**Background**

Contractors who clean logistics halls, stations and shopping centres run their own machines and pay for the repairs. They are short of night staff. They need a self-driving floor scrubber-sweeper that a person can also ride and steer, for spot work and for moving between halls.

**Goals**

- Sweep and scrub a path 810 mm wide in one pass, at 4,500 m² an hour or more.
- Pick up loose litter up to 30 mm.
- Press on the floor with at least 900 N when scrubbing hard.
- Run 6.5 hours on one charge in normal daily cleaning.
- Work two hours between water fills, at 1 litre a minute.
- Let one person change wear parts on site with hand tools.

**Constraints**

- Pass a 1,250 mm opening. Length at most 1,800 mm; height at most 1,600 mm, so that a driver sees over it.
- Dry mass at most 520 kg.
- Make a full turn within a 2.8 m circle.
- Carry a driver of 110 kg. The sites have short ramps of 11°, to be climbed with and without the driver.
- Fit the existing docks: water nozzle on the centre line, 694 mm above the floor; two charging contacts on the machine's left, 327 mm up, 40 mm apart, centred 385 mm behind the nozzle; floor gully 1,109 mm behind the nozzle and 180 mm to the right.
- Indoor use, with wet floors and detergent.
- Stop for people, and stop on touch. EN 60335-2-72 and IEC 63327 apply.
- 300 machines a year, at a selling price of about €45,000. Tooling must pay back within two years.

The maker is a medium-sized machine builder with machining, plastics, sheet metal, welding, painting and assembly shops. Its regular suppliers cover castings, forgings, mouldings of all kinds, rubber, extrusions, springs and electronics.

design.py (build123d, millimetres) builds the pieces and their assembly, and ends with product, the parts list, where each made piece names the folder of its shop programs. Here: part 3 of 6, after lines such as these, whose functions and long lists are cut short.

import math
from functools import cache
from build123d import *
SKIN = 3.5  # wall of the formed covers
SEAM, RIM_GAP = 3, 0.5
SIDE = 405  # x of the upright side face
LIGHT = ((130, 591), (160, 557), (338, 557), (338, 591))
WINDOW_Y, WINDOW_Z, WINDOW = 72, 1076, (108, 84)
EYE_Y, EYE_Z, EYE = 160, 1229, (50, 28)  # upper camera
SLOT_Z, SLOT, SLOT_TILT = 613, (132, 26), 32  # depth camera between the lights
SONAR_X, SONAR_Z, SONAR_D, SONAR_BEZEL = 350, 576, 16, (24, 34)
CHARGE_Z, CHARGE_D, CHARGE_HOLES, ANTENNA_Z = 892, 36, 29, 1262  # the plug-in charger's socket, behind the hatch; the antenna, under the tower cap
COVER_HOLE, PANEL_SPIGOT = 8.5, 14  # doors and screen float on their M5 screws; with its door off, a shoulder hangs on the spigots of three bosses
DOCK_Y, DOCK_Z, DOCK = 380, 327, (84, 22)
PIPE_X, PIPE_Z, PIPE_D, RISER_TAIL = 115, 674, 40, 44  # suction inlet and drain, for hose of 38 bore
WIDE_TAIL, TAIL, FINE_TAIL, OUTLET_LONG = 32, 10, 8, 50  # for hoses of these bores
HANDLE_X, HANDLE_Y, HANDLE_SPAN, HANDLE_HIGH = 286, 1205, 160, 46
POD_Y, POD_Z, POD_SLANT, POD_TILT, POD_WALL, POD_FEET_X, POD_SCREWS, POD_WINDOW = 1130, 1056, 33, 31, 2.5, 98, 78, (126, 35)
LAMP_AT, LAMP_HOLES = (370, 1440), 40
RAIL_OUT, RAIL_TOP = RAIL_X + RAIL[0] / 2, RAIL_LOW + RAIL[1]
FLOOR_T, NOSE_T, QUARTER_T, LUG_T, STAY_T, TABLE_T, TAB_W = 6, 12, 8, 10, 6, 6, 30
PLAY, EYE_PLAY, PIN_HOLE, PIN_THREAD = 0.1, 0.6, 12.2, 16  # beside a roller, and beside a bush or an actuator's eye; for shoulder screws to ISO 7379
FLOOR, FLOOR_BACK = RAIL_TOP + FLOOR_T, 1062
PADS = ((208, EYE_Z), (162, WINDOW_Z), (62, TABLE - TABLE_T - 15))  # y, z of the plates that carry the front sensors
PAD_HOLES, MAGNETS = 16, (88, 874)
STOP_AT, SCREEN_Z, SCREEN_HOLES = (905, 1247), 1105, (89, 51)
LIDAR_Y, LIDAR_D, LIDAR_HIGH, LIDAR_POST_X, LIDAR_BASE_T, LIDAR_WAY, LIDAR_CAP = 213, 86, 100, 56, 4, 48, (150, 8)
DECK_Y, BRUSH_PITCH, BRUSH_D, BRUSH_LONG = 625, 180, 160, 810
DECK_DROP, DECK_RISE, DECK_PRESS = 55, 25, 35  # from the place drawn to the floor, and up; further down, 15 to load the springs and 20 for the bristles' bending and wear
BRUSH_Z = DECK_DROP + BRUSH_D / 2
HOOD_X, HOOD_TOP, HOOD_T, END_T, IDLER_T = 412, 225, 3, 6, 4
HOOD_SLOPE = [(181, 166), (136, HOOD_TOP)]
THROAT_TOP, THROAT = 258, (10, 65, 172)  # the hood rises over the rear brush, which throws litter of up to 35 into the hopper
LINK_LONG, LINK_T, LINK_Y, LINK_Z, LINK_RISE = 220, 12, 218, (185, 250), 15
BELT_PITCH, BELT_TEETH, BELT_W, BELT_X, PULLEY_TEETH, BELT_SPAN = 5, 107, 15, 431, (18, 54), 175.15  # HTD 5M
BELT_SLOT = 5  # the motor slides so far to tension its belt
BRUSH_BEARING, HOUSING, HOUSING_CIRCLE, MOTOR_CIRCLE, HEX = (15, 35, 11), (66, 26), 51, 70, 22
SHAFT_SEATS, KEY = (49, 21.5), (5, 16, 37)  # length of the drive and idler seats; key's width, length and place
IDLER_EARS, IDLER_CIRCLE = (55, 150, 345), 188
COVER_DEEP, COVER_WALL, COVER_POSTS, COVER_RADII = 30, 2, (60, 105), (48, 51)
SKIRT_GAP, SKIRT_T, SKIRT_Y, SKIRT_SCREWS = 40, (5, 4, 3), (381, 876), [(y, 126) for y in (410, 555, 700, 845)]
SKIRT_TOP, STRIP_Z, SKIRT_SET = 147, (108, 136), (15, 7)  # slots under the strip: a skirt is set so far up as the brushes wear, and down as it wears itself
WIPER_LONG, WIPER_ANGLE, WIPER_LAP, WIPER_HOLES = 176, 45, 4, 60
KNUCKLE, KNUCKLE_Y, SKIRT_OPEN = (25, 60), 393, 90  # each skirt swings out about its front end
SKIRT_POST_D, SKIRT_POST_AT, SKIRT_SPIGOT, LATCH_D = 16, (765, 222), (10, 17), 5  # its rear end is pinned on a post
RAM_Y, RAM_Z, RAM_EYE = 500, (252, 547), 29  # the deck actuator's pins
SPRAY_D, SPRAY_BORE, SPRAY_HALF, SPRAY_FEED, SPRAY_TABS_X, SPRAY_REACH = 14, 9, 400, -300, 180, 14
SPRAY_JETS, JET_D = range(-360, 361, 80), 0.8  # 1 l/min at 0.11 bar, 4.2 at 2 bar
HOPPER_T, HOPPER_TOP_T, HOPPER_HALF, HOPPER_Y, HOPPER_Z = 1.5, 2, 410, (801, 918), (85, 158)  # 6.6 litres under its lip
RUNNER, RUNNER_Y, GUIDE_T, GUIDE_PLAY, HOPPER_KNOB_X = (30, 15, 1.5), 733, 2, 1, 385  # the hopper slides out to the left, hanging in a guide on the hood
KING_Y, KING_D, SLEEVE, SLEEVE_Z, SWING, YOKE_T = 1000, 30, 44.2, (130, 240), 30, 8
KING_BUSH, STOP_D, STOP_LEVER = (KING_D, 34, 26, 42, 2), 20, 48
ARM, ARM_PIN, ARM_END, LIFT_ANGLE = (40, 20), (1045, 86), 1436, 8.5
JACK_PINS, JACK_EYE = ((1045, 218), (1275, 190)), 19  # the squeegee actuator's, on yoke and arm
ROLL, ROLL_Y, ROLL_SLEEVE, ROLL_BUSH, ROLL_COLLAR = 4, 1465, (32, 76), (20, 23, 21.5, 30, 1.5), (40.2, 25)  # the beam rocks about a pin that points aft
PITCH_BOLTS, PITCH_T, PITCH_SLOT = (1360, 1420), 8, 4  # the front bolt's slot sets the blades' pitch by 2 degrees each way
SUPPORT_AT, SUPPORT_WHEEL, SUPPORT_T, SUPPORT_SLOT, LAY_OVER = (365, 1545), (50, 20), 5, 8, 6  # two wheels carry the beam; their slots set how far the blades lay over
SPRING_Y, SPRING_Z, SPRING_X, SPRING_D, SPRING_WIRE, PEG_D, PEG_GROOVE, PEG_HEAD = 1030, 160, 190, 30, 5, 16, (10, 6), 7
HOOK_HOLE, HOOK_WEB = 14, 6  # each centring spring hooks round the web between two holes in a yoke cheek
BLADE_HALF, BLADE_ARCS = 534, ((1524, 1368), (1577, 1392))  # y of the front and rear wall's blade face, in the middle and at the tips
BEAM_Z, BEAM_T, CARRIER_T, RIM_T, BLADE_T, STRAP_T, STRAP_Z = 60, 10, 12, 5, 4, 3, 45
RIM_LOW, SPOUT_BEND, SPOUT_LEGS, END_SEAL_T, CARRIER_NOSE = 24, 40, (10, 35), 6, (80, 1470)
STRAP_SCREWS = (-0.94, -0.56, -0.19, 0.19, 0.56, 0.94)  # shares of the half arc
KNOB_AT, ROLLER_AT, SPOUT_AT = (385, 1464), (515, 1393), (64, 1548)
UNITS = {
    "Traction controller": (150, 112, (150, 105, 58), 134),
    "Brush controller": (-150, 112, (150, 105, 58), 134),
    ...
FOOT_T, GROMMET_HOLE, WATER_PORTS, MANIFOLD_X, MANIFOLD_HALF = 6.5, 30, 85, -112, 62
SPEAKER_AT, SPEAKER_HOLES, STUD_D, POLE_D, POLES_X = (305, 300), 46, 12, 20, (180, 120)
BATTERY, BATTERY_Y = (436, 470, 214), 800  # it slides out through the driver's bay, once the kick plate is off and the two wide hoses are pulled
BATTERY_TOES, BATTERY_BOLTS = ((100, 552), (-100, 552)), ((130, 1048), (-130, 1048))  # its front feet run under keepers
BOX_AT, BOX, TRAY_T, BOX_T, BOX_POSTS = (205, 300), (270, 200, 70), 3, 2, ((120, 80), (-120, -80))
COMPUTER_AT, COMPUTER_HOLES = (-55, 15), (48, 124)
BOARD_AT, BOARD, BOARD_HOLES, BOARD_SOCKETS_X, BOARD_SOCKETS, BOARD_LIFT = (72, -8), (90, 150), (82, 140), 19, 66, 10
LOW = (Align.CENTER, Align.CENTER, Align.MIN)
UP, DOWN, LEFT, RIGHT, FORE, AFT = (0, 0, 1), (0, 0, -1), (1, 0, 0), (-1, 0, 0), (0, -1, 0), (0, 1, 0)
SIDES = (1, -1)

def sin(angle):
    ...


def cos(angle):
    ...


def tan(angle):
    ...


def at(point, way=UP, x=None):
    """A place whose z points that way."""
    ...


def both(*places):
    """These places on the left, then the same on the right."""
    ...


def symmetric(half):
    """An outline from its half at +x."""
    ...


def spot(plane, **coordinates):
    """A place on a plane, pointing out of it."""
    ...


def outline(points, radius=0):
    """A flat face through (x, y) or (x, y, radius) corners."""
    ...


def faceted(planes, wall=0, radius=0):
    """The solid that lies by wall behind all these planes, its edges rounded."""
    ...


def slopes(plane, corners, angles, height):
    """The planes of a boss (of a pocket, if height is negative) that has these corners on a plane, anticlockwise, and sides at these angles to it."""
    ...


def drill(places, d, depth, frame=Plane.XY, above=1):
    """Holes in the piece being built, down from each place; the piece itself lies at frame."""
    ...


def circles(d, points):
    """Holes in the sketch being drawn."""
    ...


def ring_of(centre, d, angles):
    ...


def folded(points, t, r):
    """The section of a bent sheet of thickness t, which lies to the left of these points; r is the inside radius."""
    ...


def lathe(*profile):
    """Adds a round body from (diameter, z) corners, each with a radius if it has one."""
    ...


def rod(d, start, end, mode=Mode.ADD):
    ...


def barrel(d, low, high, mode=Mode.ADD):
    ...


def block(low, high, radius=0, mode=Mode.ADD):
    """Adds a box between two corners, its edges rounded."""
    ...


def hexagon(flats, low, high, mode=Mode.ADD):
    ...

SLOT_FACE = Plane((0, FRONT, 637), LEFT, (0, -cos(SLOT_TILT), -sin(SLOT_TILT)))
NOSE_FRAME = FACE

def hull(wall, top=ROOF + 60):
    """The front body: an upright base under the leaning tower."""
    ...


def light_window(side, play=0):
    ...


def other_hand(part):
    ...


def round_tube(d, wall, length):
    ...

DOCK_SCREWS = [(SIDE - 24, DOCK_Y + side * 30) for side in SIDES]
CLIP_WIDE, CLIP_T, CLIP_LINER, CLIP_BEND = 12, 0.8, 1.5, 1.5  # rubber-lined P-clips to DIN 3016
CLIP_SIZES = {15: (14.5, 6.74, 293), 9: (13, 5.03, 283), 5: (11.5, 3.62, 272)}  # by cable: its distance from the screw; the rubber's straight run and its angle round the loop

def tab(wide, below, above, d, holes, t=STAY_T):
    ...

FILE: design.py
def make_touch_screen():
    with BuildPart() as screen:
        block((-102, -64, 0), (102, 64, 20), 4)
        block((-78, -46, 19), (78, 46, 20), mode=Mode.SUBTRACT)
        with Locations((0, 0, 20)), GridLocations(2 * SCREEN_HOLES[0], 2 * SCREEN_HOLES[1], 2, 2):
            CounterBoreHole(COVER_HOLE / 2, 7.5, 14)
    return screen.part


def make_grab_handle():
    half = HANDLE_SPAN / 2
    with BuildPart() as handle:
        with BuildSketch(Plane.XZ):
            add(folded([(half + 10, 0), (half + 6, HANDLE_HIGH + 9), (-half - 6, HANDLE_HIGH + 9), (-half - 10, 0)], 17, 12))
        extrude(amount=12, both=True)
        fillet([e for e in handle.edges().filter_by(Axis.Y, reverse=True) if e.center().Z > 5], 6)
        split(bisect_by=Plane.XY)
        drill(both(Pos(half, 0, 6)), 6.6, 6)
        drill(both(Pos(half, 0, 70)), 11, 64)
    return handle.part


def make_pedal():
    with BuildPart() as pedal:
        block((-45, -95, 0), (45, 95, FOOT_T), 2)
        with BuildSketch(Plane.YZ):
            add(outline([(-72, 6, 0), (72, 6, 0), (72, 16), (-72, 36)], 5))
        extrude(amount=40, both=True)
        drill([Pos(0, side * 85, FOOT_T) for side in SIDES], 5.5, FOOT_T)
    return pedal.part


# ================================================================ brush deck
END_X = HOOD_X + END_T
MOTOR_Z = BRUSH_Z + math.sqrt(BELT_SPAN ** 2 - (BRUSH_PITCH / 2) ** 2)
DRIVEN, IDLER, MOTOR = (BRUSH_PITCH / 2, BRUSH_Z), (-BRUSH_PITCH / 2, BRUSH_Z), (0, MOTOR_Z)  # on an end plate
BELT_ANGLE = math.degrees(math.atan2(BRUSH_Z - MOTOR_Z, BRUSH_PITCH / 2))
DECK_ENDS = [at((side * END_X, DECK_Y, 0), (side, 0, 0), (0, side, 0)) for side in SIDES]  # outer faces; the left one drives the rear brush
DECK_PIN_Y = LINK_Y + math.sqrt(LINK_LONG ** 2 - LINK_RISE ** 2)
MOTOR_HOLES = ring_of(MOTOR, MOTOR_CIRCLE, [BELT_ANGLE + 45 + 90 * k for k in range(4)])
HOUSING_ANGLES = (90, 210, 330)
COVER_HOLES = [p for reach in COVER_POSTS for p in ring_of(MOTOR, 2 * reach, [BELT_ANGLE])]
IDLER_HOLES = ring_of(IDLER, IDLER_CIRCLE, IDLER_EARS)
HOOD_EDGE, HOOD_CREST = (Vector(0, DECK_Y - y, z) for y, z in HOOD_SLOPE)
HOOD_FRONT = at(HOOD_EDGE, Vector(LEFT).cross(HOOD_CREST - HOOD_EDGE))  # its y runs up the slope
SPRAY_TABS = [HOOD_FRONT * Pos(side * SPRAY_TABS_X, SPRAY_REACH) for side in SIDES]
SPRAY = tuple((HOOD_FRONT * Pos(0, -SPRAY_REACH, -SPRAY_D / 2)).position)[1:]
KNUCKLE_X, SHOULDER_Z = END_X + SKIRT_GAP - KNUCKLE[0] / 2, HOOD_TOP + LUG_T


def on_ends(points, out=0, turn=0, inward=False):
    """Places on both end plates, so far out from their outer face."""
    return [end * Pos(*p, out) * Rot(0, 180 * inward, turn) for end in DECK_ENDS for p in points]


def make_hood():
    with BuildPart() as hood:
        with BuildSketch(Plane.YZ):
            add(folded([*zip(THROAT[::-1], (THROAT_TOP, THROAT_TOP, HOOD_TOP)), *((-y, z) for y, z in HOOD_SLOPE[::-1])], HOOD_T, 4))
        extrude(amount=HOOD_X, both=True)
        drill(SPRAY_TABS, 6.6, HOOD_T, Pos(0, DECK_Y))
    return hood.part


def make_end_plate(side=1):
    """Seen from outside, the driven brush lies to the right. The hopper passes behind the left plate, and stops at the right one."""
    back = THROAT[2] if side > 0 else 193
    ridge_line = [(back, THROAT_TOP), (86, THROAT_TOP), (38, MOTOR_Z + 52, 36), (-38, MOTOR_Z + 52, 36), (-98, SHOULDER_Z), (-146, SHOULDER_Z), (-193, 170)]
    top = [(side * y, *rest) for y, *rest in ridge_line[::side]]
    with BuildPart() as plate:
        with BuildSketch():
            add(outline([(-193, 138), (-100, 138), (-100, 92), (top[0][0], 92), *top], 8))
            with Locations((IDLER[0], BRUSH_Z - 40)):
                SlotCenterToCenter(80, BRUSH_D + 4, rotation=90, mode=Mode.SUBTRACT)  # the brush comes out here
            circles(29, [DRIVEN])
            for wide, points in ((40.3, [MOTOR]), (6.6, MOTOR_HOLES)):
                with Locations(*points):
                    SlotCenterToCenter(BELT_SLOT, wide, rotation=BELT_ANGLE, mode=Mode.SUBTRACT)
            circles(5.5, ring_of(DRIVEN, HOUSING_CIRCLE, HOUSING_ANGLES))
            circles(6, [*IDLER_HOLES, *COVER_HOLES])
        extrude(amount=END_T)
    return plate.part


def make_right_end_plate():
    return make_end_plate(-1)


def make_idler_door():
    ears = ring_of((0, 0), IDLER_CIRCLE, IDLER_EARS)
    with BuildPart() as door:
        with BuildSketch():
            Circle(BRUSH_D / 2 + 9)
            with Locations(*ears):
                Circle(9)
            with Locations((0, 92 - BRUSH_Z)):
                Rectangle(200, 60, align=(Align.CENTER, Align.MAX), mode=Mode.SUBTRACT)
            circles(29, [(0, 0)])
            circles(5.5, ring_of((0, 0), HOUSING_CIRCLE, HOUSING_ANGLES))
            circles(6.6, ears)
        extrude(amount=IDLER_T)
    return door.part


def make_deck_lug():
    low, high = (z + LINK_RISE for z in LINK_Z)
    with BuildPart() as lug:
        with BuildSketch():
            add(outline([(DECK_PIN_Y - 18, low - 28, 12), *((DECK_Y - y, z) for y, z in HOOD_SLOPE), (DECK_Y - 80, HOOD_TOP), (DECK_Y - 80, HOOD_TOP + 10), (DECK_PIN_Y + 40, HOOD_TOP + 10, 10), (DECK_PIN_Y + 12, high + 18, 12), (DECK_PIN_Y - 18, high + 18, 12)]))
            circles(10, [(DECK_PIN_Y, low), (DECK_PIN_Y, high)])
        extrude(amount=LUG_T)
    return lug.part


def eye_plate(reach, front, back):
    with BuildPart() as lug:
        with BuildSketch():
            add(outline([(-front, -reach), (back, -reach), (16, 16, 12), (-16, 16, 12)]))
            circles(PIN_HOLE, [(0, 0)])
        extrude(amount=LUG_T)
    return lug.part


def make_ram_lug():
    return eye_plate(RAM_Z[0] - HOOD_TOP, 16, 70)


def make_deck_link():
    with BuildPart() as link:
        with BuildSketch():
            SlotCenterPoint((LINK_LONG / 2, 0), (0, 0), 32)
            circles(14, [(0, 0), (LINK_LONG, 0)])
        extrude(amount=LINK_T)
    return link.part


JETS, SPRAY_INLET = [at((0, -SPRAY_D / 2, z), FORE) for z in SPRAY_JETS], at((-SPRAY_D / 2, 0, SPRAY_FEED), RIGHT)
SPRAY_ENDS = [at((0, 0, side * SPRAY_HALF), (0, 0, side)) for side in SIDES]


def make_spray_bar():
    """With the plugs out of its ends, it is rodded through."""
    with BuildPart() as bar:
        Cylinder(SPRAY_D / 2, 2 * SPRAY_HALF)
        Hole(SPRAY_BORE / 2)
        drill(JETS, JET_D, 4)
        drill([SPRAY_INLET], FINE_TAIL, SPRAY_D / 2)
        drill(SPRAY_ENDS, 10, 10)
    return bar.part


def make_spray_tab():
    return tab(24, 2 * SPRAY_REACH + 5, 10, 6.6, [(0, 0)], HOOD_T)


def make_spray_plug():
    with BuildPart() as plug:
        barrel(10, -8, 0)
        hexagon(5, -4, 0, Mode.SUBTRACT)
    return plug.part


def make_spray_nipple():
    return round_tube(FINE_TAIL, 1, 24)


def make_bearing_housing():
    (d, long), seat, deep = HOUSING, BRUSH_BEARING[1], 2 * BRUSH_BEARING[2]
    with BuildPart() as housing:
        lathe((seat + 1, 0), (d - 1, 0), (d, 0.5), (d, long - 1), (d - 2, long), (29, long), (29, deep), (seat, deep), (seat, 0.5))  # H7 for two 6202
        drill([at((x, y, 0), DOWN) for x, y in ring_of((0, 0), HOUSING_CIRCLE, HOUSING_ANGLES)], 5, 14)
    return housing.part


def brush_shaft(seat):
    """A shaft from hexagon bar; z = 0 is the shoulder that the bearings sit against."""
    d = BRUSH_BEARING[0] - 0.01
    hexagon(HEX, -45, -10)
    lathe((0, -10), (20, -10), (20, 0), (d, 0), (d, seat - 0.5), (d - 1, seat), (0, seat))
    barrel(6, seat - 12, seat, Mode.SUBTRACT)


def make_drive_shaft():
    wide, long, middle = KEY
    with BuildPart() as shaft:
        brush_shaft(SHAFT_SEATS[0])
        with BuildSketch(Plane((0, BRUSH_BEARING[0] / 2 - 3, middle), UP, AFT)):
            SlotOverall(long, wide)  # keyway to DIN 6885
        extrude(amount=4, mode=Mode.SUBTRACT)
    return shaft.part


def make_idler_shaft():
    with BuildPart() as shaft:
        brush_shaft(SHAFT_SEATS[1])
    return shaft.part


def make_key():
    wide, long, middle = KEY
    with BuildPart() as key:
        with BuildSketch(Plane((0, BRUSH_BEARING[0] / 2 - 3, middle), UP, AFT)):
            SlotOverall(long, wide)
        extrude(amount=wide)
    return key.part


def make_brush():
    half = BRUSH_LONG / 2
    with BuildPart() as brush:
        Cylinder(45, BRUSH_LONG)
        with BuildSketch():
            with PolarLocations(0, 16):
                add(outline([(40, -4), (BRUSH_D / 2 - 0.4, -8), (BRUSH_D / 2, 0), (BRUSH_D / 2 - 0.4, 8), (40, 4)]))  # rows of bristles
        extrude(amount=half - 2, both=True)
        for side in SIDES:
            barrel(HOUSING[0] + 6, side * (half - 24), side * half, Mode.SUBTRACT)
            hexagon(HEX + 0.3, side * (half - 24), side * (half - 60 - 3 * side), Mode.SUBTRACT)  # 3 deeper than the shaft reaches
    return brush.part


def make_brush_motor():
    with BuildPart() as motor:
        lathe((0, 3), (40, 3), (40, 0), (104, 0, 2), (104, -14), (98, -14), (98, -136), (104, -136), (104, -152, 8), (0, -152))
        drill([Pos(x, y) for x, y in ring_of((0, 0), MOTOR_CIRCLE, range(45, 360, 90))], 6, 13)
        barrel(12.1, -30, 3, Mode.SUBTRACT)
    return motor.part


def make_motor_shaft():
    end = BELT_X + 10 - HOOD_X
    with BuildPart() as shaft:
        barrel(11.98, -30, end)
        block((0, -1.98, end - 18), (7.5, 1.98, end - 2))  # key
    return shaft.part


def pitch_radius(teeth):
    return teeth * BELT_PITCH / math.tau


def belt_point(s, h=0):
    """The point that lies s along the belt's pitch line and h outside it; the motor's axis is the origin, the brush's lies on +x."""
    small, large = map(pitch_radius, PULLEY_TEETH)
    lean = math.asin((large - small) / BELT_SPAN)
    run, wrap = BELT_SPAN * math.cos(lean), large * (math.pi + 2 * lean)
    normal = lambda a: Vector(math.cos(a), math.sin(a))
    top = math.pi / 2 + lean
    if s < run:
        return normal(top) * (small + h) + normal(lean) * s
    if s < run + wrap:
        return Vector(BELT_SPAN, 0) + normal(top - (s - run) / large) * (large + h)
    if s < 2 * run + wrap:
        return normal(-top) * (small + h) + normal(-lean) * (2 * run + wrap - s)
    return normal(-top - (s - 2 * run - wrap) / small) * (small + h)


def mesh_angle(tooth, x):
    """How far a pulley on this axis is turned to take that tooth of the belt."""
    point = belt_point(tooth * BELT_PITCH)
    return BELT_ANGLE + math.degrees(math.atan2(point.Y, point.X - x))

MOTOR_TURN, BRUSH_TURN = mesh_angle(BELT_TEETH - 3, 0), mesh_angle(50, BELT_SPAN)


def make_belt():
    small, large = (pitch_radius(n) + 1.2 for n in PULLEY_TEETH)
    lean = math.degrees(math.asin((large - small) / BELT_SPAN))
    near, far = ring_of((0, 0), 2 * small, (90 + lean, 180, 270 - lean)), ring_of((BELT_SPAN, 0), 2 * large, (270 - lean, 0, 90 + lean))
    with BuildPart() as belt:
        with BuildSketch():
            with BuildLine():
                ThreePointArc(*near)
                Line(near[2], far[0])
                ThreePointArc(*far)
                Line(far[2], near[0])
            make_face()
            add(outline([tuple(belt_point((k * BELT_PITCH + u) % (BELT_TEETH * BELT_PITCH), -h))[:2] for k in range(BELT_TEETH) for u, h in ((-1.4, 0.52), (-0.8, 2.4), (0.8, 2.4), (1.4, 0.52))]), mode=Mode.SUBTRACT)
        extrude(amount=BELT_W / 2, both=True)
    return belt.part


def pulley_teeth(teeth):
    tip = pitch_radius(teeth) - 0.57
    corners = [ring_of((0, 0), 2 * (tip - depth), [360 * k / teeth + math.degrees(u / (tip - depth))])[0] for k in range(teeth) for u, depth in ((-1.6, 0), (-1, 2.1), (1, 2.1), (1.6, 0))]
    extrude(outline(corners), amount=9, both=True)


def make_motor_pulley():
    with BuildPart() as pulley:
        pulley_teeth(PULLEY_TEETH[0])
        for side in SIDES:
            barrel(34, side * 9, side * 10)
        Hole(6.01)
        block((0, -2, -10), (7.8, 2, 10), mode=Mode.SUBTRACT)
    return pulley.part


def make_brush_pulley():
    with BuildPart() as pulley:
        pulley_teeth(PULLEY_TEETH[1])
        barrel(21.4, HOOD_X - BELT_X, 0)
        Hole(BRUSH_BEARING[0] / 2 + 0.01)
        block((-KEY[0] / 2 - 0.02, 0, -20), (KEY[0] / 2 + 0.02, BRUSH_BEARING[0] / 2 + 2.2, 9), mode=Mode.SUBTRACT)
        with PolarLocations(26, 6):
            Hole(8)
    return pulley.part


@cache
def belt_cover_form(wall):
    rings = []
    for z in (-10, COVER_DEEP + COVER_WALL - wall):
        small, large = (r - wall - z * tan(4) for r in COVER_RADII)
        lean = math.degrees(math.asin((large - small) / BELT_SPAN))
        near, far = ring_of((0, 0), 2 * small, (90 + lean, 180, 270 - lean)), ring_of((BELT_SPAN, 0), 2 * large, (270 - lean, 0, 90 + lean))
        rings.append(Pos(0, 0, z) * Wire([Edge.make_three_point_arc(*near), Edge.make_line(near[2], far[0]), Edge.make_three_point_arc(*far), Edge.make_line(far[2], near[0])]))
    form = Solid.make_loft(rings, ruled=True)
    return form.fillet(7 - wall, form.edges().group_by(Axis.Z)[-1])


COVER_FIXINGS = [Pos(x, 0, COVER_DEEP + COVER_WALL) for x in COVER_POSTS]


def make_belt_cover():
    with BuildPart() as cover:
        add(belt_cover_form(0).split(Plane.XY.offset(RIM_GAP), Keep.TOP))
        add(belt_cover_form(COVER_WALL), mode=Mode.SUBTRACT)
        drill(COVER_FIXINGS, 6.6, 4)
    return cover.part


HOPPER_LINE = [(HOPPER_Y[0], HOPPER_Z[1]), *((y, HOPPER_Z[0]) for y in HOPPER_Y), (HOPPER_Y[1], THROAT_TOP)]
RUNNER_TOP = THROAT_TOP + HOPPER_TOP_T + RUNNER[1]
HOPPER_LOCK = Pos(HOPPER_KNOB_X, RUNNER_Y, RUNNER_TOP + GUIDE_PLAY + GUIDE_T)


def make_hopper():
    with BuildPart() as hopper:
        with BuildSketch(Plane.YZ):
            add(folded(HOPPER_LINE, HOPPER_T, 2))
        extrude(amount=HOPPER_HALF, both=True)
        drill([at((x, y, HOPPER_Z[0]), DOWN) for x in range(-360, 361, 40) for y in (850, 890)], 6.4, 2)  # drains
    return hopper.part


def make_hopper_top():
    with BuildPart() as top:
        extrude(outline(symmetric([(HOPPER_HALF + HOPPER_T, RUNNER_Y - RUNNER[0] / 2, 4), (HOPPER_HALF + HOPPER_T, HOPPER_Y[1])])), amount=HOPPER_TOP_T)
    return top.part


def make_hopper_runner():
    wide, high, wall = RUNNER
    with BuildPart() as runner:
        with BuildSketch():
            RectangleRounded(wide, high, 2 * wall)
            RectangleRounded(wide - 2 * wall, high - 2 * wall, wall, mode=Mode.SUBTRACT)
        extrude(amount=HOPPER_HALF - 5, both=True)
    return runner.part


def make_hopper_guide():
    half, top = RUNNER[0] / 2 + GUIDE_PLAY + GUIDE_T, HOPPER_LOCK.position.Z
    with BuildPart() as guide:
        with BuildSketch(Plane.YZ):
            add(folded([(RUNNER_Y + half, top - 16), (RUNNER_Y + half, top), (RUNNER_Y - half, top), (RUNNER_Y - half, THROAT_TOP)], GUIDE_T, 2))
        extrude(amount=HOOD_X - 2, both=True)
        drill([HOPPER_LOCK], 6.6, GUIDE_T)
    return guide.part


def make_hopper_side():
    with BuildPart() as side:
        extrude(outline([(HOPPER_Y[0], THROAT_TOP), *HOPPER_LINE[1:]], 3), amount=HOPPER_T)
    return side.part


def make_hopper_grip():
    with BuildPart() as grip:
        extrude(folded(symmetric([(48, 0), (48, 34)]), HOOD_T, 4), amount=20)
    return grip.part


LATCH_SEAT = SKIRT_GAP + SKIRT_T[0] + 0.3 + LATCH_D / 2


def make_skirt_post():
    d, end = SKIRT_SPIGOT[0], SKIRT_GAP + SKIRT_SPIGOT[1]
    with BuildPart() as post:
        lathe((0, 0), (SKIRT_POST_D, 0), (SKIRT_POST_D, SKIRT_GAP), (d, SKIRT_GAP), (d, end - 4), (d - 4, end), (0, end))
        rod(LATCH_D + 0.1, (0, -d, LATCH_SEAT), (0, d, LATCH_SEAT), Mode.SUBTRACT)
    return post.part


def make_skirt_latch():
    with BuildPart() as latch:
        lathe((0, -16), (LATCH_D - 2, -16), (LATCH_D, -14), (LATCH_D, 0), (0, 0))
        block((-LATCH_D / 2, -5, 0), (LATCH_D / 2, 5, 8))
        with Locations(at((0, 0, 15), LEFT)):
            Torus(11, 1)
    return latch.part


def make_skirt_bracket():
    """The open skirt stops at its front edge."""
    x, y = KNUCKLE_X + KNUCKLE[0] / 2 - 1, KNUCKLE_Y - KNUCKLE[0] / 2
    with BuildPart() as bracket:
        with BuildSketch():
            add(outline([(END_X, y, 3), (x, y, 14), (x, y + 50, 20), (END_X + 16, DECK_Y - 102, 6), (END_X, DECK_Y - 102)]))
            circles(10, [(KNUCKLE_X, KNUCKLE_Y)])
        extrude(amount=LUG_T)
    return bracket.part


def make_skirt_knuckle():
    return round_tube(KNUCKLE[0], (KNUCKLE[0] - PIN_HOLE) / 2, KNUCKLE[1] - 0.4)


def make_skirt_arm():
    front, back = SKIRT_Y
    with BuildPart() as arm:
        with BuildSketch():
            add(outline([(front, 108), (back, 108), (back, 146), (845, 146), (845, 283), (522, 283), (478, 207), (404, 207), (404, SHOULDER_Z, 3), (front, SHOULDER_Z, 3)], 6))
            for window in ([(404, 146), (600, 146), (530, 228), (497, 185), (404, 185)], [(628, 146), (790, 146), (700, 259), (545, 259), (541, 248)], [(826, 175), (826, 259), (760, 259)]):
                add(outline(window, 5), mode=Mode.SUBTRACT)
            with Locations(SKIRT_POST_AT):
                SlotOverall(SKIRT_SPIGOT[0] + 3, SKIRT_SPIGOT[0] + 1, mode=Mode.SUBTRACT)
            circles(5, SKIRT_SCREWS)
        extrude(amount=SKIRT_T[0])
    return arm.part


def wear_slots(screws):
    up, down = SKIRT_SET
    with Locations(*((y, z + (down - up) / 2) for y, z in screws)):
        SlotCenterToCenter(up + down, 5.5, rotation=90, mode=Mode.SUBTRACT)


def make_side_skirt():
    front, back = SKIRT_Y
    with BuildPart() as skirt:
        with BuildSketch():
            add(outline([(front - 24, DECK_DROP), (back, DECK_DROP), (back, SKIRT_TOP), (front, SKIRT_TOP), (front, 110)], 2))
            wear_slots(SKIRT_SCREWS)
        extrude(amount=SKIRT_T[1])
    return skirt.part


def clamp_strip(front, back, top, screws, d, t):
    with BuildPart() as strip:
        with BuildSketch():
            add(outline([(front, STRIP_Z[0]), (back, STRIP_Z[0]), (back, top), (front, top)], 3))
            circles(d, screws)
        extrude(amount=t)
    return strip.part


def make_skirt_strip():
    return clamp_strip(*SKIRT_Y, STRIP_Z[1], SKIRT_SCREWS, 5.5, SKIRT_T[2])


WIPER_SCREWS = symmetric([(WIPER_HOLES, SKIRT_SCREWS[0][1])])
WIPERS = both(at((END_X + SKIRT_GAP + SKIRT_T[0] / 2, SKIRT_Y[1], 0), LEFT) * Rot(0, WIPER_ANGLE, 0) * Pos(WIPER_LONG / 2, 0))


def make_wiper_arm():
    return clamp_strip(-WIPER_LONG / 2, WIPER_LONG / 2, SKIRT_TOP - 1, WIPER_SCREWS, 5, SKIRT_T[0])


def make_wiper():
    half = WIPER_LONG / 2 + WIPER_LAP
    with BuildPart() as wiper:
        with BuildSketch():
            add(outline(symmetric([(half, DECK_DROP), (half, SKIRT_TOP)]), 2))
            wear_slots(WIPER_SCREWS)
        extrude(amount=SKIRT_T[1])
    return wiper.part


def make_wiper_strip():
    return clamp_strip(-WIPER_LONG / 2, WIPER_LONG / 2, STRIP_Z[1], WIPER_SCREWS, 5.5, SKIRT_T[2])


def actuator_housing(tube, eye, long, rod_d):
    """A screw actuator: its rear pin lies along x, the rod points to +z and the motor lies at +y."""
    with BuildPart() as housing:
        rod(26, (-eye / 2, 0, 0), (eye / 2, 0, 0))
        block((-eye / 2, -13, 0), (eye / 2, 13, 20))
        with BuildSketch(Plane.XY.offset(19)):
            SlotCenterPoint((0, tube / 2 + 2), (0, 0), tube + 10)
        extrude(amount=36)
        barrel(tube, 55, long)
        rod(tube + 4, (0, tube + 4, 55), (0, tube + 4, long * 0.55))
        rod(12.1, (-eye, 0, 0), (eye, 0, 0), Mode.SUBTRACT)
        barrel(rod_d + 0.2, 55, long, Mode.SUBTRACT)
    return housing.part


def actuator_rod(d, eye, inner, span):
    with BuildPart() as ram:
        barrel(d, inner, span)
        rod(26, (-eye / 2, 0, span), (eye / 2, 0, span))
        rod(12.1, (-eye, 0, span), (eye, 0, span), Mode.SUBTRACT)
    return ram.part


def make_deck_actuator():
    return actuator_housing(38, RAM_EYE, 250, 24)


def make_deck_ram():
    return actuator_rod(24, RAM_EYE, 55 + DECK_RISE, RAM_Z[1] - RAM_Z[0])


# ================================================================ squeegee
RAISE = Pos(0, *ARM_PIN) * Rot(LIFT_ANGLE, 0, 0) * Pos(0, -ARM_PIN[0], -ARM_PIN[1])
JACK_FOOT, JACK_HEAD = Vector(0, *JACK_PINS[0]), (RAISE * Pos(0, *JACK_PINS[1])).position
JACK_SPAN = (JACK_HEAD - JACK_FOOT).length
JACK_STROKE = math.dist(*JACK_PINS) - JACK_SPAN
YOKE_X = SLEEVE / 2 + YOKE_T
SPRING_HOOKS = (SLEEVE - SPRING_WIRE) / 2, SPRING_X + (PEG_GROOVE[0] + SPRING_WIRE) / 2  # x of a centring spring's wire behind the cheek's web and behind the peg's neck
SPRING_LONG = SPRING_HOOKS[1] - SPRING_HOOKS[0]
CARRIER_TOP = BEAM_Z + BEAM_T + CARRIER_T
ROLL_Z, ROLL_LONG = CARRIER_TOP + ROLL_SLEEVE[0] / 2, ROLL_SLEEVE[1] + 2 * (ROLL_BUSH[4] + PLAY)


def make_squeegee_actuator():
    """Its motor lies beside the tube, in line with the pins."""
    with BuildPart() as housing:
        add(actuator_housing(32, JACK_EYE, 185, 18).split(Plane.XY.offset(19), Keep.TOP), rotation=(0, 0, 90))
        rod(26, (EYE_PLAY - SLEEVE / 2, 0, 0), (SLEEVE / 2 - EYE_PLAY, 0, 0))
        block((-12, -13, 0), (12, 13, 20))
        rod(12.1, (-25, 0, 0), (25, 0, 0), Mode.SUBTRACT)
    return housing.part


def make_squeegee_ram():
    return actuator_rod(18, JACK_EYE, 56, JACK_SPAN)


def bush_sleeve(d, long, bush):
    """A sleeve with a seat for this bush in each end."""
    bore, seat = bush[1:3]
    with BuildPart() as sleeve:
        lathe((bore + 1, 0), (d - 1, 0), (d, 0.5), (d, long - 0.5), (d - 1, long), (bore + 1, long), (bore, long - 0.5),
              (bore, long - seat), (bore - 2, long - seat), (bore - 2, seat), (bore, seat), (bore, 0.5))
    return sleeve.part


def make_yoke_sleeve():
    return bush_sleeve(SLEEVE, SLEEVE_Z[1] - SLEEVE_Z[0], KING_BUSH)


def make_roll_sleeve():
    return bush_sleeve(*ROLL_SLEEVE, ROLL_BUSH)


def make_roll_pin():
    (collar, long), d = ROLL_COLLAR, ROLL_BUSH[0] - 0.06
    with BuildPart() as pin:
        lathe((0, -long), (collar - 1, -long), (collar, 0.5 - long), (collar, 0), (d, 0), (d, ROLL_LONG - 1), (d - 2, ROLL_LONG), (0, ROLL_LONG))
        barrel(8, ROLL_LONG - 20, ROLL_LONG, Mode.SUBTRACT)
    return pin.part


def make_pitch_cheek():
    """Its tail reaches over the carrier, and is the stop of the beam's roll."""
    front, low = PITCH_BOLTS[0] - 15, ARM_PIN[1] - 13
    stop = ROLL_Z - (ROLL_SLEEVE[0] / 2 - (ROLL_COLLAR[0] / 2 + PITCH_T) * sin(ROLL)) / cos(ROLL)
    with BuildPart() as plate:
        with BuildSketch():
            add(outline([(front, low, 6), (ROLL_Y, low, 4), (ROLL_Y, stop), (ROLL_Y + 35, stop), (ROLL_Y + 35, ROLL_Z + 16, 8), (ARM_END, ROLL_Z + 16, 20), (front, low + 27, 6)]))
            circles(8.4, [(PITCH_BOLTS[1], ARM_PIN[1])])
            with Locations((PITCH_BOLTS[0], ARM_PIN[1])):
                SlotCenterToCenter(PITCH_SLOT, 8.4, rotation=90, mode=Mode.SUBTRACT)
        extrude(amount=PITCH_T)
    return plate.part


def make_yoke_cheek():
    with BuildPart() as plate:
        with BuildSketch():
            add(outline([(KING_Y - 6, SLEEVE_Z[0] + 6), (KING_Y + 24, SLEEVE_Z[0] - 6), (KING_Y + 24, ARM_PIN[1] - 17, 12), (ARM_PIN[0] + 16, ARM_PIN[1] - 17, 12), (ARM_PIN[0] + 13, SLEEVE_Z[1] - 4, 12), (KING_Y - 6, SLEEVE_Z[1] - 4)], 4))
            circles(PIN_HOLE, [ARM_PIN, JACK_PINS[0]])
            circles(HOOK_HOLE, [(SPRING_Y, SPRING_Z + side * (HOOK_HOLE + HOOK_WEB) / 2) for side in SIDES])
        extrude(amount=YOKE_T)
    return plate.part


def make_squeegee_arm():
    wide, high = ARM
    with BuildPart() as arm:
        block((-wide / 2, -15, -high / 2), (wide / 2, ARM_END - ARM_PIN[0], high / 2))
        rod(14, (-wide, 0, 0), (wide, 0, 0), Mode.SUBTRACT)
        drill([at((wide / 2, y - ARM_PIN[0], 0), LEFT) for y in PITCH_BOLTS], 8.4, wide)
    return arm.part


def make_arm_lug():
    return eye_plate(JACK_PINS[1][1] - ARM_PIN[1] - ARM[1] / 2, 16, 50)


def make_centring_spring():
    """It reaches from hook to hook: the inner one stands upright in the cheek's two holes, and the outer one lies flat round the peg."""
    with BuildPart() as spring:
        Cylinder(SPRING_D / 2, SPRING_LONG, align=LOW)
        Hole(SPRING_D / 2 - SPRING_WIRE)
    return spring.part


def blade_arc(row):
    """Centre, radius and half angle of the front (0) or rear (1) blade face, and which way is out of the beam."""
    middle, tip = BLADE_ARCS[row]
    radius = (BLADE_HALF ** 2 + (middle - tip) ** 2) / (2 * (middle - tip))
    return (0, middle - radius), radius, math.degrees(math.asin(BLADE_HALF / radius)), 2 * row - 1


def blade_spots(row, shares, out, z):
    centre, radius, half, way = blade_arc(row)
    return [at((*ring_of(centre, 2 * (radius + way * out), [90 + half * s])[0], z), (way * cos(90 + half * s), way * sin(90 + half * s), 0)) for s in shares]


def between_arcs(first, second):
    """The face between two arcs, each through three points."""
    a, b = ([tuple(place.position)[:2] for place in arc] for arc in (first, second))
    return Face(Wire([Edge.make_three_point_arc(*a), Edge.make_line(a[2], b[2]), Edge.make_three_point_arc(*b[::-1]), Edge.make_line(b[0], a[0])]))


def curved_strip(row, out, t, low, high, d, notches=()):
    with BuildPart() as strip:
        extrude(Pos(0, 0, low) * between_arcs(*(blade_spots(row, (-1, 0, 1), o, 0) for o in (out, out + t))), amount=high - low, dir=UP)
        drill(blade_spots(row, STRAP_SCREWS, out + t, STRAP_Z), d, t + 1)
        for place in blade_spots(row, notches, out, low):
            with Locations(place):
                Box(8, 20, 20, mode=Mode.SUBTRACT)  # lets water in
    return strip.part


def make_front_rim():
    return curved_strip(0, -RIM_T, RIM_T, RIM_LOW, BEAM_Z, 5)


def make_rear_rim():
    return curved_strip(1, -RIM_T, RIM_T, RIM_LOW, BEAM_Z, 5)


def make_front_blade():
    return curved_strip(0, 0, BLADE_T, 0, BEAM_Z - 1, 5.5, [k / 5 for k in range(-4, 5)])


def make_rear_blade():
    return curved_strip(1, 0, BLADE_T, 0, BEAM_Z - 1, 5.5)


def make_front_strap():
    return curved_strip(0, BLADE_T, STRAP_T, 30, BEAM_Z - 2, 5.5)


def make_rear_strap():
    return curved_strip(1, BLADE_T, STRAP_T, 30, BEAM_Z - 2, 5.5)


BLADE_TIP = Plane(blade_spots(1, [-0.993], 0, 0)[0])
TIP_GAP = (BLADE_TIP.origin - Vector(blade_arc(0)[0])).length - blade_arc(0)[1]
END_SEALS = both(at(BLADE_TIP.offset(-TIP_GAP / 2).origin, BLADE_TIP.z_dir.cross(Vector(UP)), tuple(BLADE_TIP.z_dir)) * Pos(0, 0, -END_SEAL_T / 2))


def make_end_seal():
    """It shuts the suction channel at each tip."""
    half = round(TIP_GAP / 2 + 0.9, 1)  # squeezed by 15% between the rims
    with BuildPart() as seal:
        extrude(outline(symmetric([(half, 1), (half, RIM_LOW), (half - RIM_T, RIM_LOW), (half - RIM_T, BEAM_Z)])), amount=END_SEAL_T)
    return seal.part


def make_squeegee_beam():
    with BuildPart() as beam:
        extrude(between_arcs(*(blade_spots(row, (-1, 0, 1), 5, 0) for row in (0, 1))), amount=BEAM_T, dir=UP)
        x, y = SUPPORT_AT
        for side in SIDES:
            extrude(outline([(side * (x - 30), y - 50), (side * x, y - 60), (side * x, y + 15), (side * (x - 20), y + 15, 8)]), amount=BEAM_T)  # an ear for each wheel
        drill([Pos(*p, BEAM_T) for p in symmetric([KNOB_AT])], 8, BEAM_T)
        drill([Pos(*p, BEAM_T) for p in symmetric([ROLLER_AT])], 10, BEAM_T)
        drill([Pos(*SPOUT_AT, BEAM_T)], PIPE_D + 0.3, BEAM_T)
    return beam.part


def make_carrier():
    with BuildPart() as carrier:
        extrude(between_arcs(blade_spots(0, (-0.77, 0, 0.77), 5, 0), blade_spots(1, (-0.76, 0, 0.76), 0, 0)), amount=CARRIER_T, dir=UP)
        extrude(outline(symmetric([(*CARRIER_NOSE, 60), (210, 1504), (100, 1540)])), amount=CARRIER_T)
        with BuildSketch():
            for (x, y), wide in (*((p, 9) for p in symmetric([KNOB_AT])), (SPOUT_AT, PIPE_D + 10)):
                SlotCenterPoint((x, y + 40), (x, y), wide)  # open to the rear, so that the beam breaks away
        extrude(amount=CARRIER_T, mode=Mode.SUBTRACT)
    return carrier.part


def make_spout():
    """It leads the suction hose forward, under the body."""
    rise, run = SPOUT_LEGS
    with BuildPart() as spout:
        with BuildLine(Plane.YZ) as path:
            FilletPolyline((0, 0), (0, rise + SPOUT_BEND), (-run - SPOUT_BEND, rise + SPOUT_BEND), radius=SPOUT_BEND)
        with BuildSketch():
            Circle(PIPE_D / 2)
            Circle(PIPE_D / 2 - 1.5, mode=Mode.SUBTRACT)
        sweep(path=path.line)
    return spout.part


def make_support_lug():
    with BuildPart() as lug:
        with BuildSketch():
            add(outline(symmetric([(15, -16, 10), (15, BEAM_Z - LAY_OVER - SUPPORT_WHEEL[0] / 2)])))
            SlotCenterToCenter(SUPPORT_SLOT, 10.5, rotation=90, mode=Mode.SUBTRACT)
        extrude(amount=SUPPORT_T)
    return lug.part


def make_support_wheel():
    d, wide = SUPPORT_WHEEL[0], SUPPORT_WHEEL[1] - 2 * PLAY
    with BuildPart() as wheel:
        lathe((PIN_HOLE, 0), (22, 0), (24, 1), (d, 1, 4), (d, wide - 1, 4), (24, wide - 1), (22, wide), (PIN_HOLE, wide))
    return wheel.part


def make_guard_roller():
    with BuildPart() as roller:
        lathe((12.2, 0), (66, 0), (70, 2), (70, 17.8), (66, 19.8), (12.2, 19.8))
    return roller.part


def star_knob(d, long, across_grip, hub, high):
    """DIN 6336."""
    with BuildPart() as knob:
        lathe((0, -long), (d, -long), (d, 0), (hub, 0), (hub, high / 2), (across_grip, 0.6 * high), (across_grip, high, 4), (0, high))
        with PolarLocations(across_grip * 0.56, 6):
            Hole(across_grip * 0.15)
    return knob.part


# ================================================================ lights and sensors
def skin_patch(outer, inner, face):
    """What lies between two depths under the front body's skin, behind an outline seen from the front."""
    return NOSE_FRAME.to_local_coords((hull(outer) & Solid.extrude(NOSE_FRAME.offset(5) * face, (0, 120, 0))) - hull(inner))


@cache
def make_left_lens():
    with BuildPart() as lens:
        add(skin_patch(SKIN, SKIN + 2.5, light_window(1, -2.5)))
        add(skin_patch(-0.5, SKIN + 1, light_window(1, 0.3)))
    return lens.part


def make_right_lens():
    return other_hand(make_left_lens())


@cache
def make_left_light_strip():
    (_, top), (near, low), (far, _), _ = LIGHT
    with BuildPart() as strip:
        add(skin_patch(SKIN + 2.5, SKIN + 5.5, outline([(near, low + 11), (far - 8, low + 11), (far - 8, top - 11), (near, top - 11)])))
    return strip.part


def make_right_light_strip():
    return other_hand(make_left_light_strip())


def pad_holes():
    """The two M5 holes in a sensor's back, which lies on z = 0."""
    drill(both(at((PAD_HOLES, 0, 0), DOWN)), 5, 10)


def bezel(size, radius, low, high, y=0):
    extrude(Pos(0, y, low) * outline(symmetric([(size[0] / 2 - 0.7, 0.7 - size[1] / 2), (size[0] / 2 - 0.7, size[1] / 2 - 0.7)]), radius - 0.7), amount=high - low)


def make_upper_camera():
    reach = PADS[0][0] - EYE_Y
    with BuildPart() as camera:
        bezel(EYE, 11, 0, reach + 8)
        lathe((0, reach + 8), (18, reach + 8), (14, reach + 11), (0, reach + 11))
        pad_holes()
    return camera.part


WINDOW_REACH = PADS[1][0] - WINDOW_Y + 1


def make_window_camera():
    with BuildPart() as camera:
        bezel((64, 54), 6, 0, WINDOW_REACH - 30)
        bezel(WINDOW, 7, WINDOW_REACH - 30, WINDOW_REACH)
        for y in (-25, 25):
            block((-32, y - 9, WINDOW_REACH - 3), (32, y + 9, WINDOW_REACH), mode=Mode.SUBTRACT)  # lamps
        bezel((86, 22), 10, WINDOW_REACH, WINDOW_REACH + 2)
        drill([Pos(x, 0, WINDOW_REACH + 2) for x in (-30, 0, 30)], 12, 2)
        pad_holes()
    return camera.part


def make_depth_camera():
    y, z = PADS[2]
    face = Plane(at((0, y, z), FORE).inverse() * spot(SLOT_FACE, x=0, z=SLOT_Z)).offset(3)
    with BuildPart() as camera:
        block((-40, -12, 0), (40, 12, 12))
        bezel(SLOT, 12, 8, 80, SLOT_Z - z)
        split(bisect_by=face, keep=Keep.BOTTOM)
        drill([Location(face) * Pos(x, 0) for x in (-32, -12, 20)], 11, 1.5)
        pad_holes()
    return camera.part


def make_low_sensor():
    with BuildPart() as sensor:
        block((-27, -36, 0), (27, 36, 40), 4)
        block((-19, -8, 39), (19, 26, 40), mode=Mode.SUBTRACT)
        pad_holes()
    return sensor.part


def make_rear_camera():
    with BuildPart() as camera:
        block((-26, -16, 0), (26, 16, 24), 4)
        barrel(18, 24, 30)
        pad_holes()
    return camera.part


def make_lidar():
    d = LIDAR_D
    with BuildPart() as lidar:
        lathe((0, 0), (d, 0), (d, 8), (d - 3, 9), (d - 3, LIDAR_HIGH - 10), (d, LIDAR_HIGH - 9), (d, LIDAR_HIGH - 2, 2), (0, LIDAR_HIGH - 2))
        pad_holes()
    return lidar.part


def plug_sensor(d, long):
    with BuildPart() as sensor:
        lathe((0, -long), (d - 1, -long), (d, 1 - long), (d, 0), (d + 5, 0), (d + 4, 1.5), (d - 3, 1.5), (d - 3, 0.8), (0, 0.8))
    return sensor.part


def make_sonar():
    with BuildPart() as sonar:
        add(plug_sensor(SONAR_D - 0.2, 22))
        bezel(SONAR_BEZEL, 8, 0, 1.5)
        barrel(SONAR_D - 3.2, 0.8, 1.5, Mode.SUBTRACT)
    return sonar.part


POD_FACE = Plane((0, -9, 35), LEFT, (0, -sin(POD_TILT), cos(POD_TILT)))
POD_FIXINGS = both(Location(POD_FACE) * Pos(POD_SCREWS, 0))


@cache
def pod_form(wall):
    sides = slopes(Plane.XY, [(x, y, 0) for x, y in symmetric([(124, -47), (124, 48)])], (60, 70, 60, 72), 80)
    return faceted([*sides[:4], sides[5], POD_FACE], wall, 7)


def pod_window(play=0):
    wide, high = (size / 2 - play for size in POD_WINDOW)
    return outline(symmetric([(wide, POD_FACE.origin.Y - high), (wide, POD_FACE.origin.Y + high)]), 14 - play)


def make_camera_pod():
    with BuildPart() as pod:
        add(pod_form(0) - pod_form(POD_WALL))
        split(bisect_by=Plane.XY.offset(RIM_GAP))
        extrude(pod_window(), amount=80, mode=Mode.SUBTRACT)
        drill(POD_FIXINGS, 4.5, 4)
    return pod.part


def make_side_camera():
    with BuildPart() as camera:
        block((-86, -32, 0), (86, 14, 60))
        split(bisect_by=POD_FACE.offset(-POD_WALL), keep=Keep.BOTTOM)
        extrude(pod_window(0.7), amount=60)
        split(bisect_by=POD_FACE.offset(0.5), keep=Keep.BOTTOM)
        block((-POD_FEET_X - 9, -10, 0), (POD_FEET_X + 9, 10, 6))
        drill(both(Pos(POD_FEET_X, 0, 6)), 5.5, 6)
        drill(POD_FIXINGS, 4, 12)
        drill([Location(POD_FACE) * Pos(x, 0) for x in (-28, 0, 28)], 13, 1)
    return camera.part


def tail_lamp(keep):
    with BuildPart() as lamp:
        with BuildSketch():
            add(outline([(-72, -32), (74, -32, 22), (74, 32, 22), (-72, 32)], 5))
        extrude(amount=47)
        fillet(lamp.edges().group_by(Axis.Z)[-1], 4)
        with Locations(*symmetric([(LAMP_HOLES, 0, 47)])):
            CounterBoreHole(2.75, 5.5, 41)
        split(bisect_by=Plane.YZ, keep=keep)
    return lamp.part


def make_tail_lamp_housing():
    return tail_lamp(Keep.BOTTOM)


def make_tail_lamp_lens():
    return tail_lamp(Keep.TOP)


DOCK_CONTACTS = [at((SIDE - 1, DOCK_Y + side * 20, DOCK_Z), LEFT) for side in SIDES]


def make_dock_block():
    with BuildPart() as dock:
        block((SIDE - 36, DOCK_Y - 48, DOCK_Z - 16), (SIDE - SKIN - 1, DOCK_Y + 48, RAIL_TOP), 2)
        extrude(Plane.YZ.offset(SIDE - SKIN - 1) * Pos(DOCK_Y, DOCK_Z) * outline(symmetric([(DOCK[0] / 2 - 1, 1 - DOCK[1] / 2), (DOCK[0] / 2 - 1, DOCK[1] / 2 - 1)]), 6), amount=SKIN)
        drill([Pos(x, y, RAIL_TOP) for x, y in DOCK_SCREWS], 5, 12)
        drill(DOCK_CONTACTS, 8, 20)
    return dock.part


def make_dock_contact():
    with BuildPart() as contact:
        block((-17, -7, 0), (17, 7, 3), 1)
        barrel(8, -19, 0)
    return contact.part


# ================================================================ electrics
def footed(name):
    """Adds the foot of a unit on the floor plate, and gives its half sizes and height."""
    _, _, (wide, deep, high), span = UNITS[name]
    with BuildSketch() as foot:
        RectangleRounded(wide, min(deep, 105), 5)
        circles(5.5, symmetric([(span / 2, 0)]))
    extrude(foot.sketch, amount=FOOT_T)
    return span / 2 - 8, deep / 2, high


def make_controller():
    with BuildPart() as controller:
        x, y, high = footed("Traction controller")
        block((-x, -y + 2, 4), (x, y - 2, high - 12), 4)
        for k in range(-2, 3):
            rod(STUD_D, (22 * k, 30, high - 13), (22 * k, 30, high))  # terminals
        block((-22, -40, high - 13), (22, -20, high), 2)  # signal socket
    return controller.part


def make_converter():
    with BuildPart() as converter:
        x, y, high = footed("Converter")
        block((-x, -y, 6), (x, y, high))
        with Locations((0, 0, high)), GridLocations(10, 1, 11, 1):
            Box(6, 2 * y, 16, mode=Mode.SUBTRACT)
    return converter.part


def terminal_unit(name):
    with BuildPart() as unit:
        x, y, high = footed(name)
        block((-x, 1 - y, 3), (x, y - 1, high - 10), 3)
        for side in SIDES:
            rod(STUD_D, (side * 14, 0, high - 11), (side * 14, 0, high))
    return unit.part


def make_battery():
    wide, long, high = BATTERY
    with BuildPart() as battery:
        block((-wide / 2, -long / 2, 0), (wide / 2, long / 2, high), 6)
        for x, y in BATTERY_TOES + BATTERY_BOLTS:
            block((x - 16, y - BATTERY_Y - 11 - 12 * (y > BATTERY_Y), 0), (x + 16, y - BATTERY_Y + 11 + 12 * (y < BATTERY_Y), FOOT_T))  # feet
        drill([Pos(x, y - BATTERY_Y, FOOT_T) for x, y in BATTERY_BOLTS], 6.6, FOOT_T)
        block((-70, long / 2 - 10, high - 70), (70, long / 2 + 40, high - 54), 5)
        block((-55, long / 2, high - 70), (55, long / 2 + 28, high - 54), mode=Mode.SUBTRACT)  # handle
        for x, under, d in (*((x, 40, POLE_D) for x in POLES_X), (70, 40, 14), (198, 95, 26), (-198, 95, 26), (150, 70, 14)):
            rod(d, (x, -long / 2 - 16, high - under), (x, -long / 2, high - under))  # poles; auxiliary socket, two charging sockets, signal socket
    return battery.part


def make_boot(d, long):
    """It is pushed over a terminal, and closes round the cable."""
    with BuildPart() as boot:
        lathe((d - 1, -long), (d + 5, -long), (d + 5, 2), (13, 7), (10, 7), (10, 1), (d - 1, 0))
    return boot.part


def ears(half):
    """Adds a foot with two holes for M5."""
    with BuildSketch() as foot:
        SlotCenterToCenter(2 * half, 18)
        circles(5.5, symmetric([(half, 0)]))
    extrude(foot.sketch, amount=FOOT_T)


def make_charge_socket():
    with BuildPart() as inlet:
        ears(CHARGE_HOLES)
        lathe((0, -26), (CHARGE_D - 2, -26), (CHARGE_D, -25), (CHARGE_D, 0), (44, 0), (44, 12, 2), (0, 12))
        barrel(30, -8, 12, Mode.SUBTRACT)
        block((-2, 12, -8), (2, 16, 10))  # key
        for side in SIDES:
            rod(5, (side * 7, 0, -8), (side * 7, 0, 6))
    return inlet.part


def make_speaker():
    with BuildPart() as speaker:
        ears(SPEAKER_HOLES)
        lathe((0, 0), (60, 0), (60, 22), (76, 50), (70, 50), (30, 22), (16, 40, 5), (0, 40))
    return speaker.part


def make_antenna():
    with BuildPart() as antenna:
        block((-70, -20, 0), (70, 20, 8), 2)
    return antenna.part


def make_battery_keeper():
    with BuildPart() as keeper:
        with BuildSketch():
            add(outline([(-28, 0), (-11.5, 0), (-11.5, FOOT_T + 0.3), (0, FOOT_T + 0.3), (6, FOOT_T + 3), (6, 20, 4), (-28, 20, 4)]))
        extrude(amount=LUG_T)
    return keeper.part


BOX_PLACE = Pos(*BOX_AT, FLOOR)
BOARD_FEET = [(BOARD_AT[0] + x * BOARD_HOLES[0] / 2, BOARD_AT[1] + y * BOARD_HOLES[1] / 2) for x in SIDES for y in SIDES]
COMPUTER_FEET = [(COMPUTER_AT[0] + x * COMPUTER_HOLES[0] / 2, COMPUTER_AT[1] + y * COMPUTER_HOLES[1] / 2) for x in SIDES for y in SIDES]
GROMMETS = [at((x, side * BOX[1] / 2, 42), (0, side, 0)) for side in SIDES for x in (-70, BOARD_AT[0] - BOARD_SOCKETS_X, BOARD_AT[0] + BOARD_SOCKETS_X)]


def make_electronics_tray():
    wide, deep, high = BOX
    with BuildPart() as tray:
        with BuildSketch(Plane.YZ):
            add(folded([(-deep / 2, high + TRAY_T), (-deep / 2, 0), (deep / 2, 0), (deep / 2, high + TRAY_T)], TRAY_T, 4))
        extrude(amount=wide / 2 - 3, both=True)
        for points, d in ((BOX_POSTS, 5.5), (BOARD_FEET + COMPUTER_FEET, 4.2)):
            drill([Pos(*p, TRAY_T) for p in points], d, TRAY_T)
        drill(GROMMETS, GROMMET_HOLE, TRAY_T)
    return tray.part


def make_electronics_lid():
    wide, deep, high = BOX
    top = high + TRAY_T + BOX_T
    with BuildPart() as lid:
        with BuildSketch(Plane.XZ):
            add(folded(symmetric([(wide / 2 + BOX_T, 1), (wide / 2 + BOX_T, top)]), BOX_T, 2))
        extrude(amount=deep / 2, both=True)
        drill([Pos(*p, top) for p in BOX_POSTS], 5.5, BOX_T)
    return lid.part


def make_grommet(t):
    with BuildPart() as grommet:
        lathe((24, -t - 2), (31, -t - 2), (33, -t), (GROMMET_HOLE, -t), (GROMMET_HOLE, 0), (35, 0), (35, 2), (24, 2))
    return grommet.part


def make_clip_band(d):
    """The cable runs along y above the origin, and the screw stands on +x."""
    r, b = d / 2 + CLIP_LINER + CLIP_T / 2, CLIP_BEND + CLIP_T / 2  # to the middle of the band: the loop, the upper leg's bend
    loop, upper, screw = r + CLIP_T / 2, 1.5 * CLIP_T + 0.2, CLIP_SIZES[d][0]
    fall = math.degrees(math.asin((loop - upper - b) / (r + b)))
    bend, end = (r + b) * cos(fall), screw + 6
    with BuildPart() as band:
        with BuildLine(Plane.XZ) as path:
            Line((end, CLIP_T / 2), (0, CLIP_T / 2))
            CenterArc((0, loop), r, -90, -270 - fall)
            CenterArc((bend, upper + b), b, 180 - fall, 90 + fall)
            Line((bend, upper), (end, upper))
        with BuildSketch(Plane(origin=(end, 0, CLIP_T / 2), x_dir=(0, 1, 0), z_dir=(-1, 0, 0))):
            Rectangle(CLIP_WIDE, CLIP_T)
        sweep(path=path.line)
        with Locations((screw, 0)):
            Cylinder(5.3 / 2, 10, mode=Mode.SUBTRACT)
        fillet(band.edges().filter_by(Axis.Z).group_by(Axis.X)[-1], 0.4 * CLIP_WIDE)
    return band.part

def make_clip_liner(d):
    _, run, wrap = CLIP_SIZES[d]
    with BuildPart() as liner:
        with BuildSketch(Plane.YZ) as channel:  # a channel that grips the band's edges
            with Locations((0, (CLIP_T + CLIP_LINER - 0.8) / 2)):
                Rectangle(CLIP_WIDE + 2.4, CLIP_T + CLIP_LINER + 0.8)
            with Locations((0, CLIP_T / 2)):
                Rectangle(CLIP_WIDE + 0.1, CLIP_T + 0.1, mode=Mode.SUBTRACT)
            with Locations((0, -0.5)):
                Rectangle(CLIP_WIDE - 4, 1.2, mode=Mode.SUBTRACT)
        extrude(amount=run)
        revolve(channel.sketch, axis=Axis((0, 0, d / 2 + CLIP_LINER + CLIP_T), (0, 1, 0)), revolution_arc=wrap)
        split(bisect_by=Plane.XY)  # the screw presses the lips flat on the face below
    return liner.part


def make_computer():
    with BuildPart() as computer:
        Box(*(span + 12 for span in COMPUTER_HOLES), 3.5, align=LOW)
        block((-58, -54, 0), (58, 54, 52), 3)
        with Locations((0, 0, 52)), GridLocations(9, 1, 11, 1):
            Box(5, 110, 20, mode=Mode.SUBTRACT)
        with GridLocations(*COMPUTER_HOLES, 2, 2):
            Hole(1.7)
    return computer.part


def make_io_board():
    with BuildPart() as board:
        with BuildSketch():
            Rectangle(*BOARD)
            with GridLocations(*BOARD_HOLES, 2, 2):
                Circle(1.6, mode=Mode.SUBTRACT)
        extrude(amount=1.6)
    return board.part


# ================================================================ water and air
def make_pump():
    with BuildPart() as pump:
        x, y, high = footed("Pump")
        block((-20, -40, 5), (20, 40, 25))
        rod(60, (0, -y, 44), (0, y - 35, 44))
        block((-x, y - 48, 10), (x, y, high), 6)
        for d, mode in ((TAIL, Mode.ADD), (TAIL - 3, Mode.SUBTRACT)):
            rod(d, (0, y - 64, WATER_PORTS), (0, y + 16, WATER_PORTS), mode)
    return pump.part


def make_valve():
    with BuildPart() as valve:
        x, y, high = footed("Valve")
        lathe((0, 5), (2 * x - 4, 5), (2 * x - 4, high - 30), (2 * x, high - 30), (2 * x, high, 4), (0, high))
        for wall, mode in ((0, Mode.ADD), (1.5, Mode.SUBTRACT)):
            for side, d in zip(SIDES, (TAIL, FINE_TAIL)):
                rod(d - 2 * wall, (0, 0, WATER_PORTS), (0, side * (y + 14), WATER_PORTS), mode)
    return valve.part
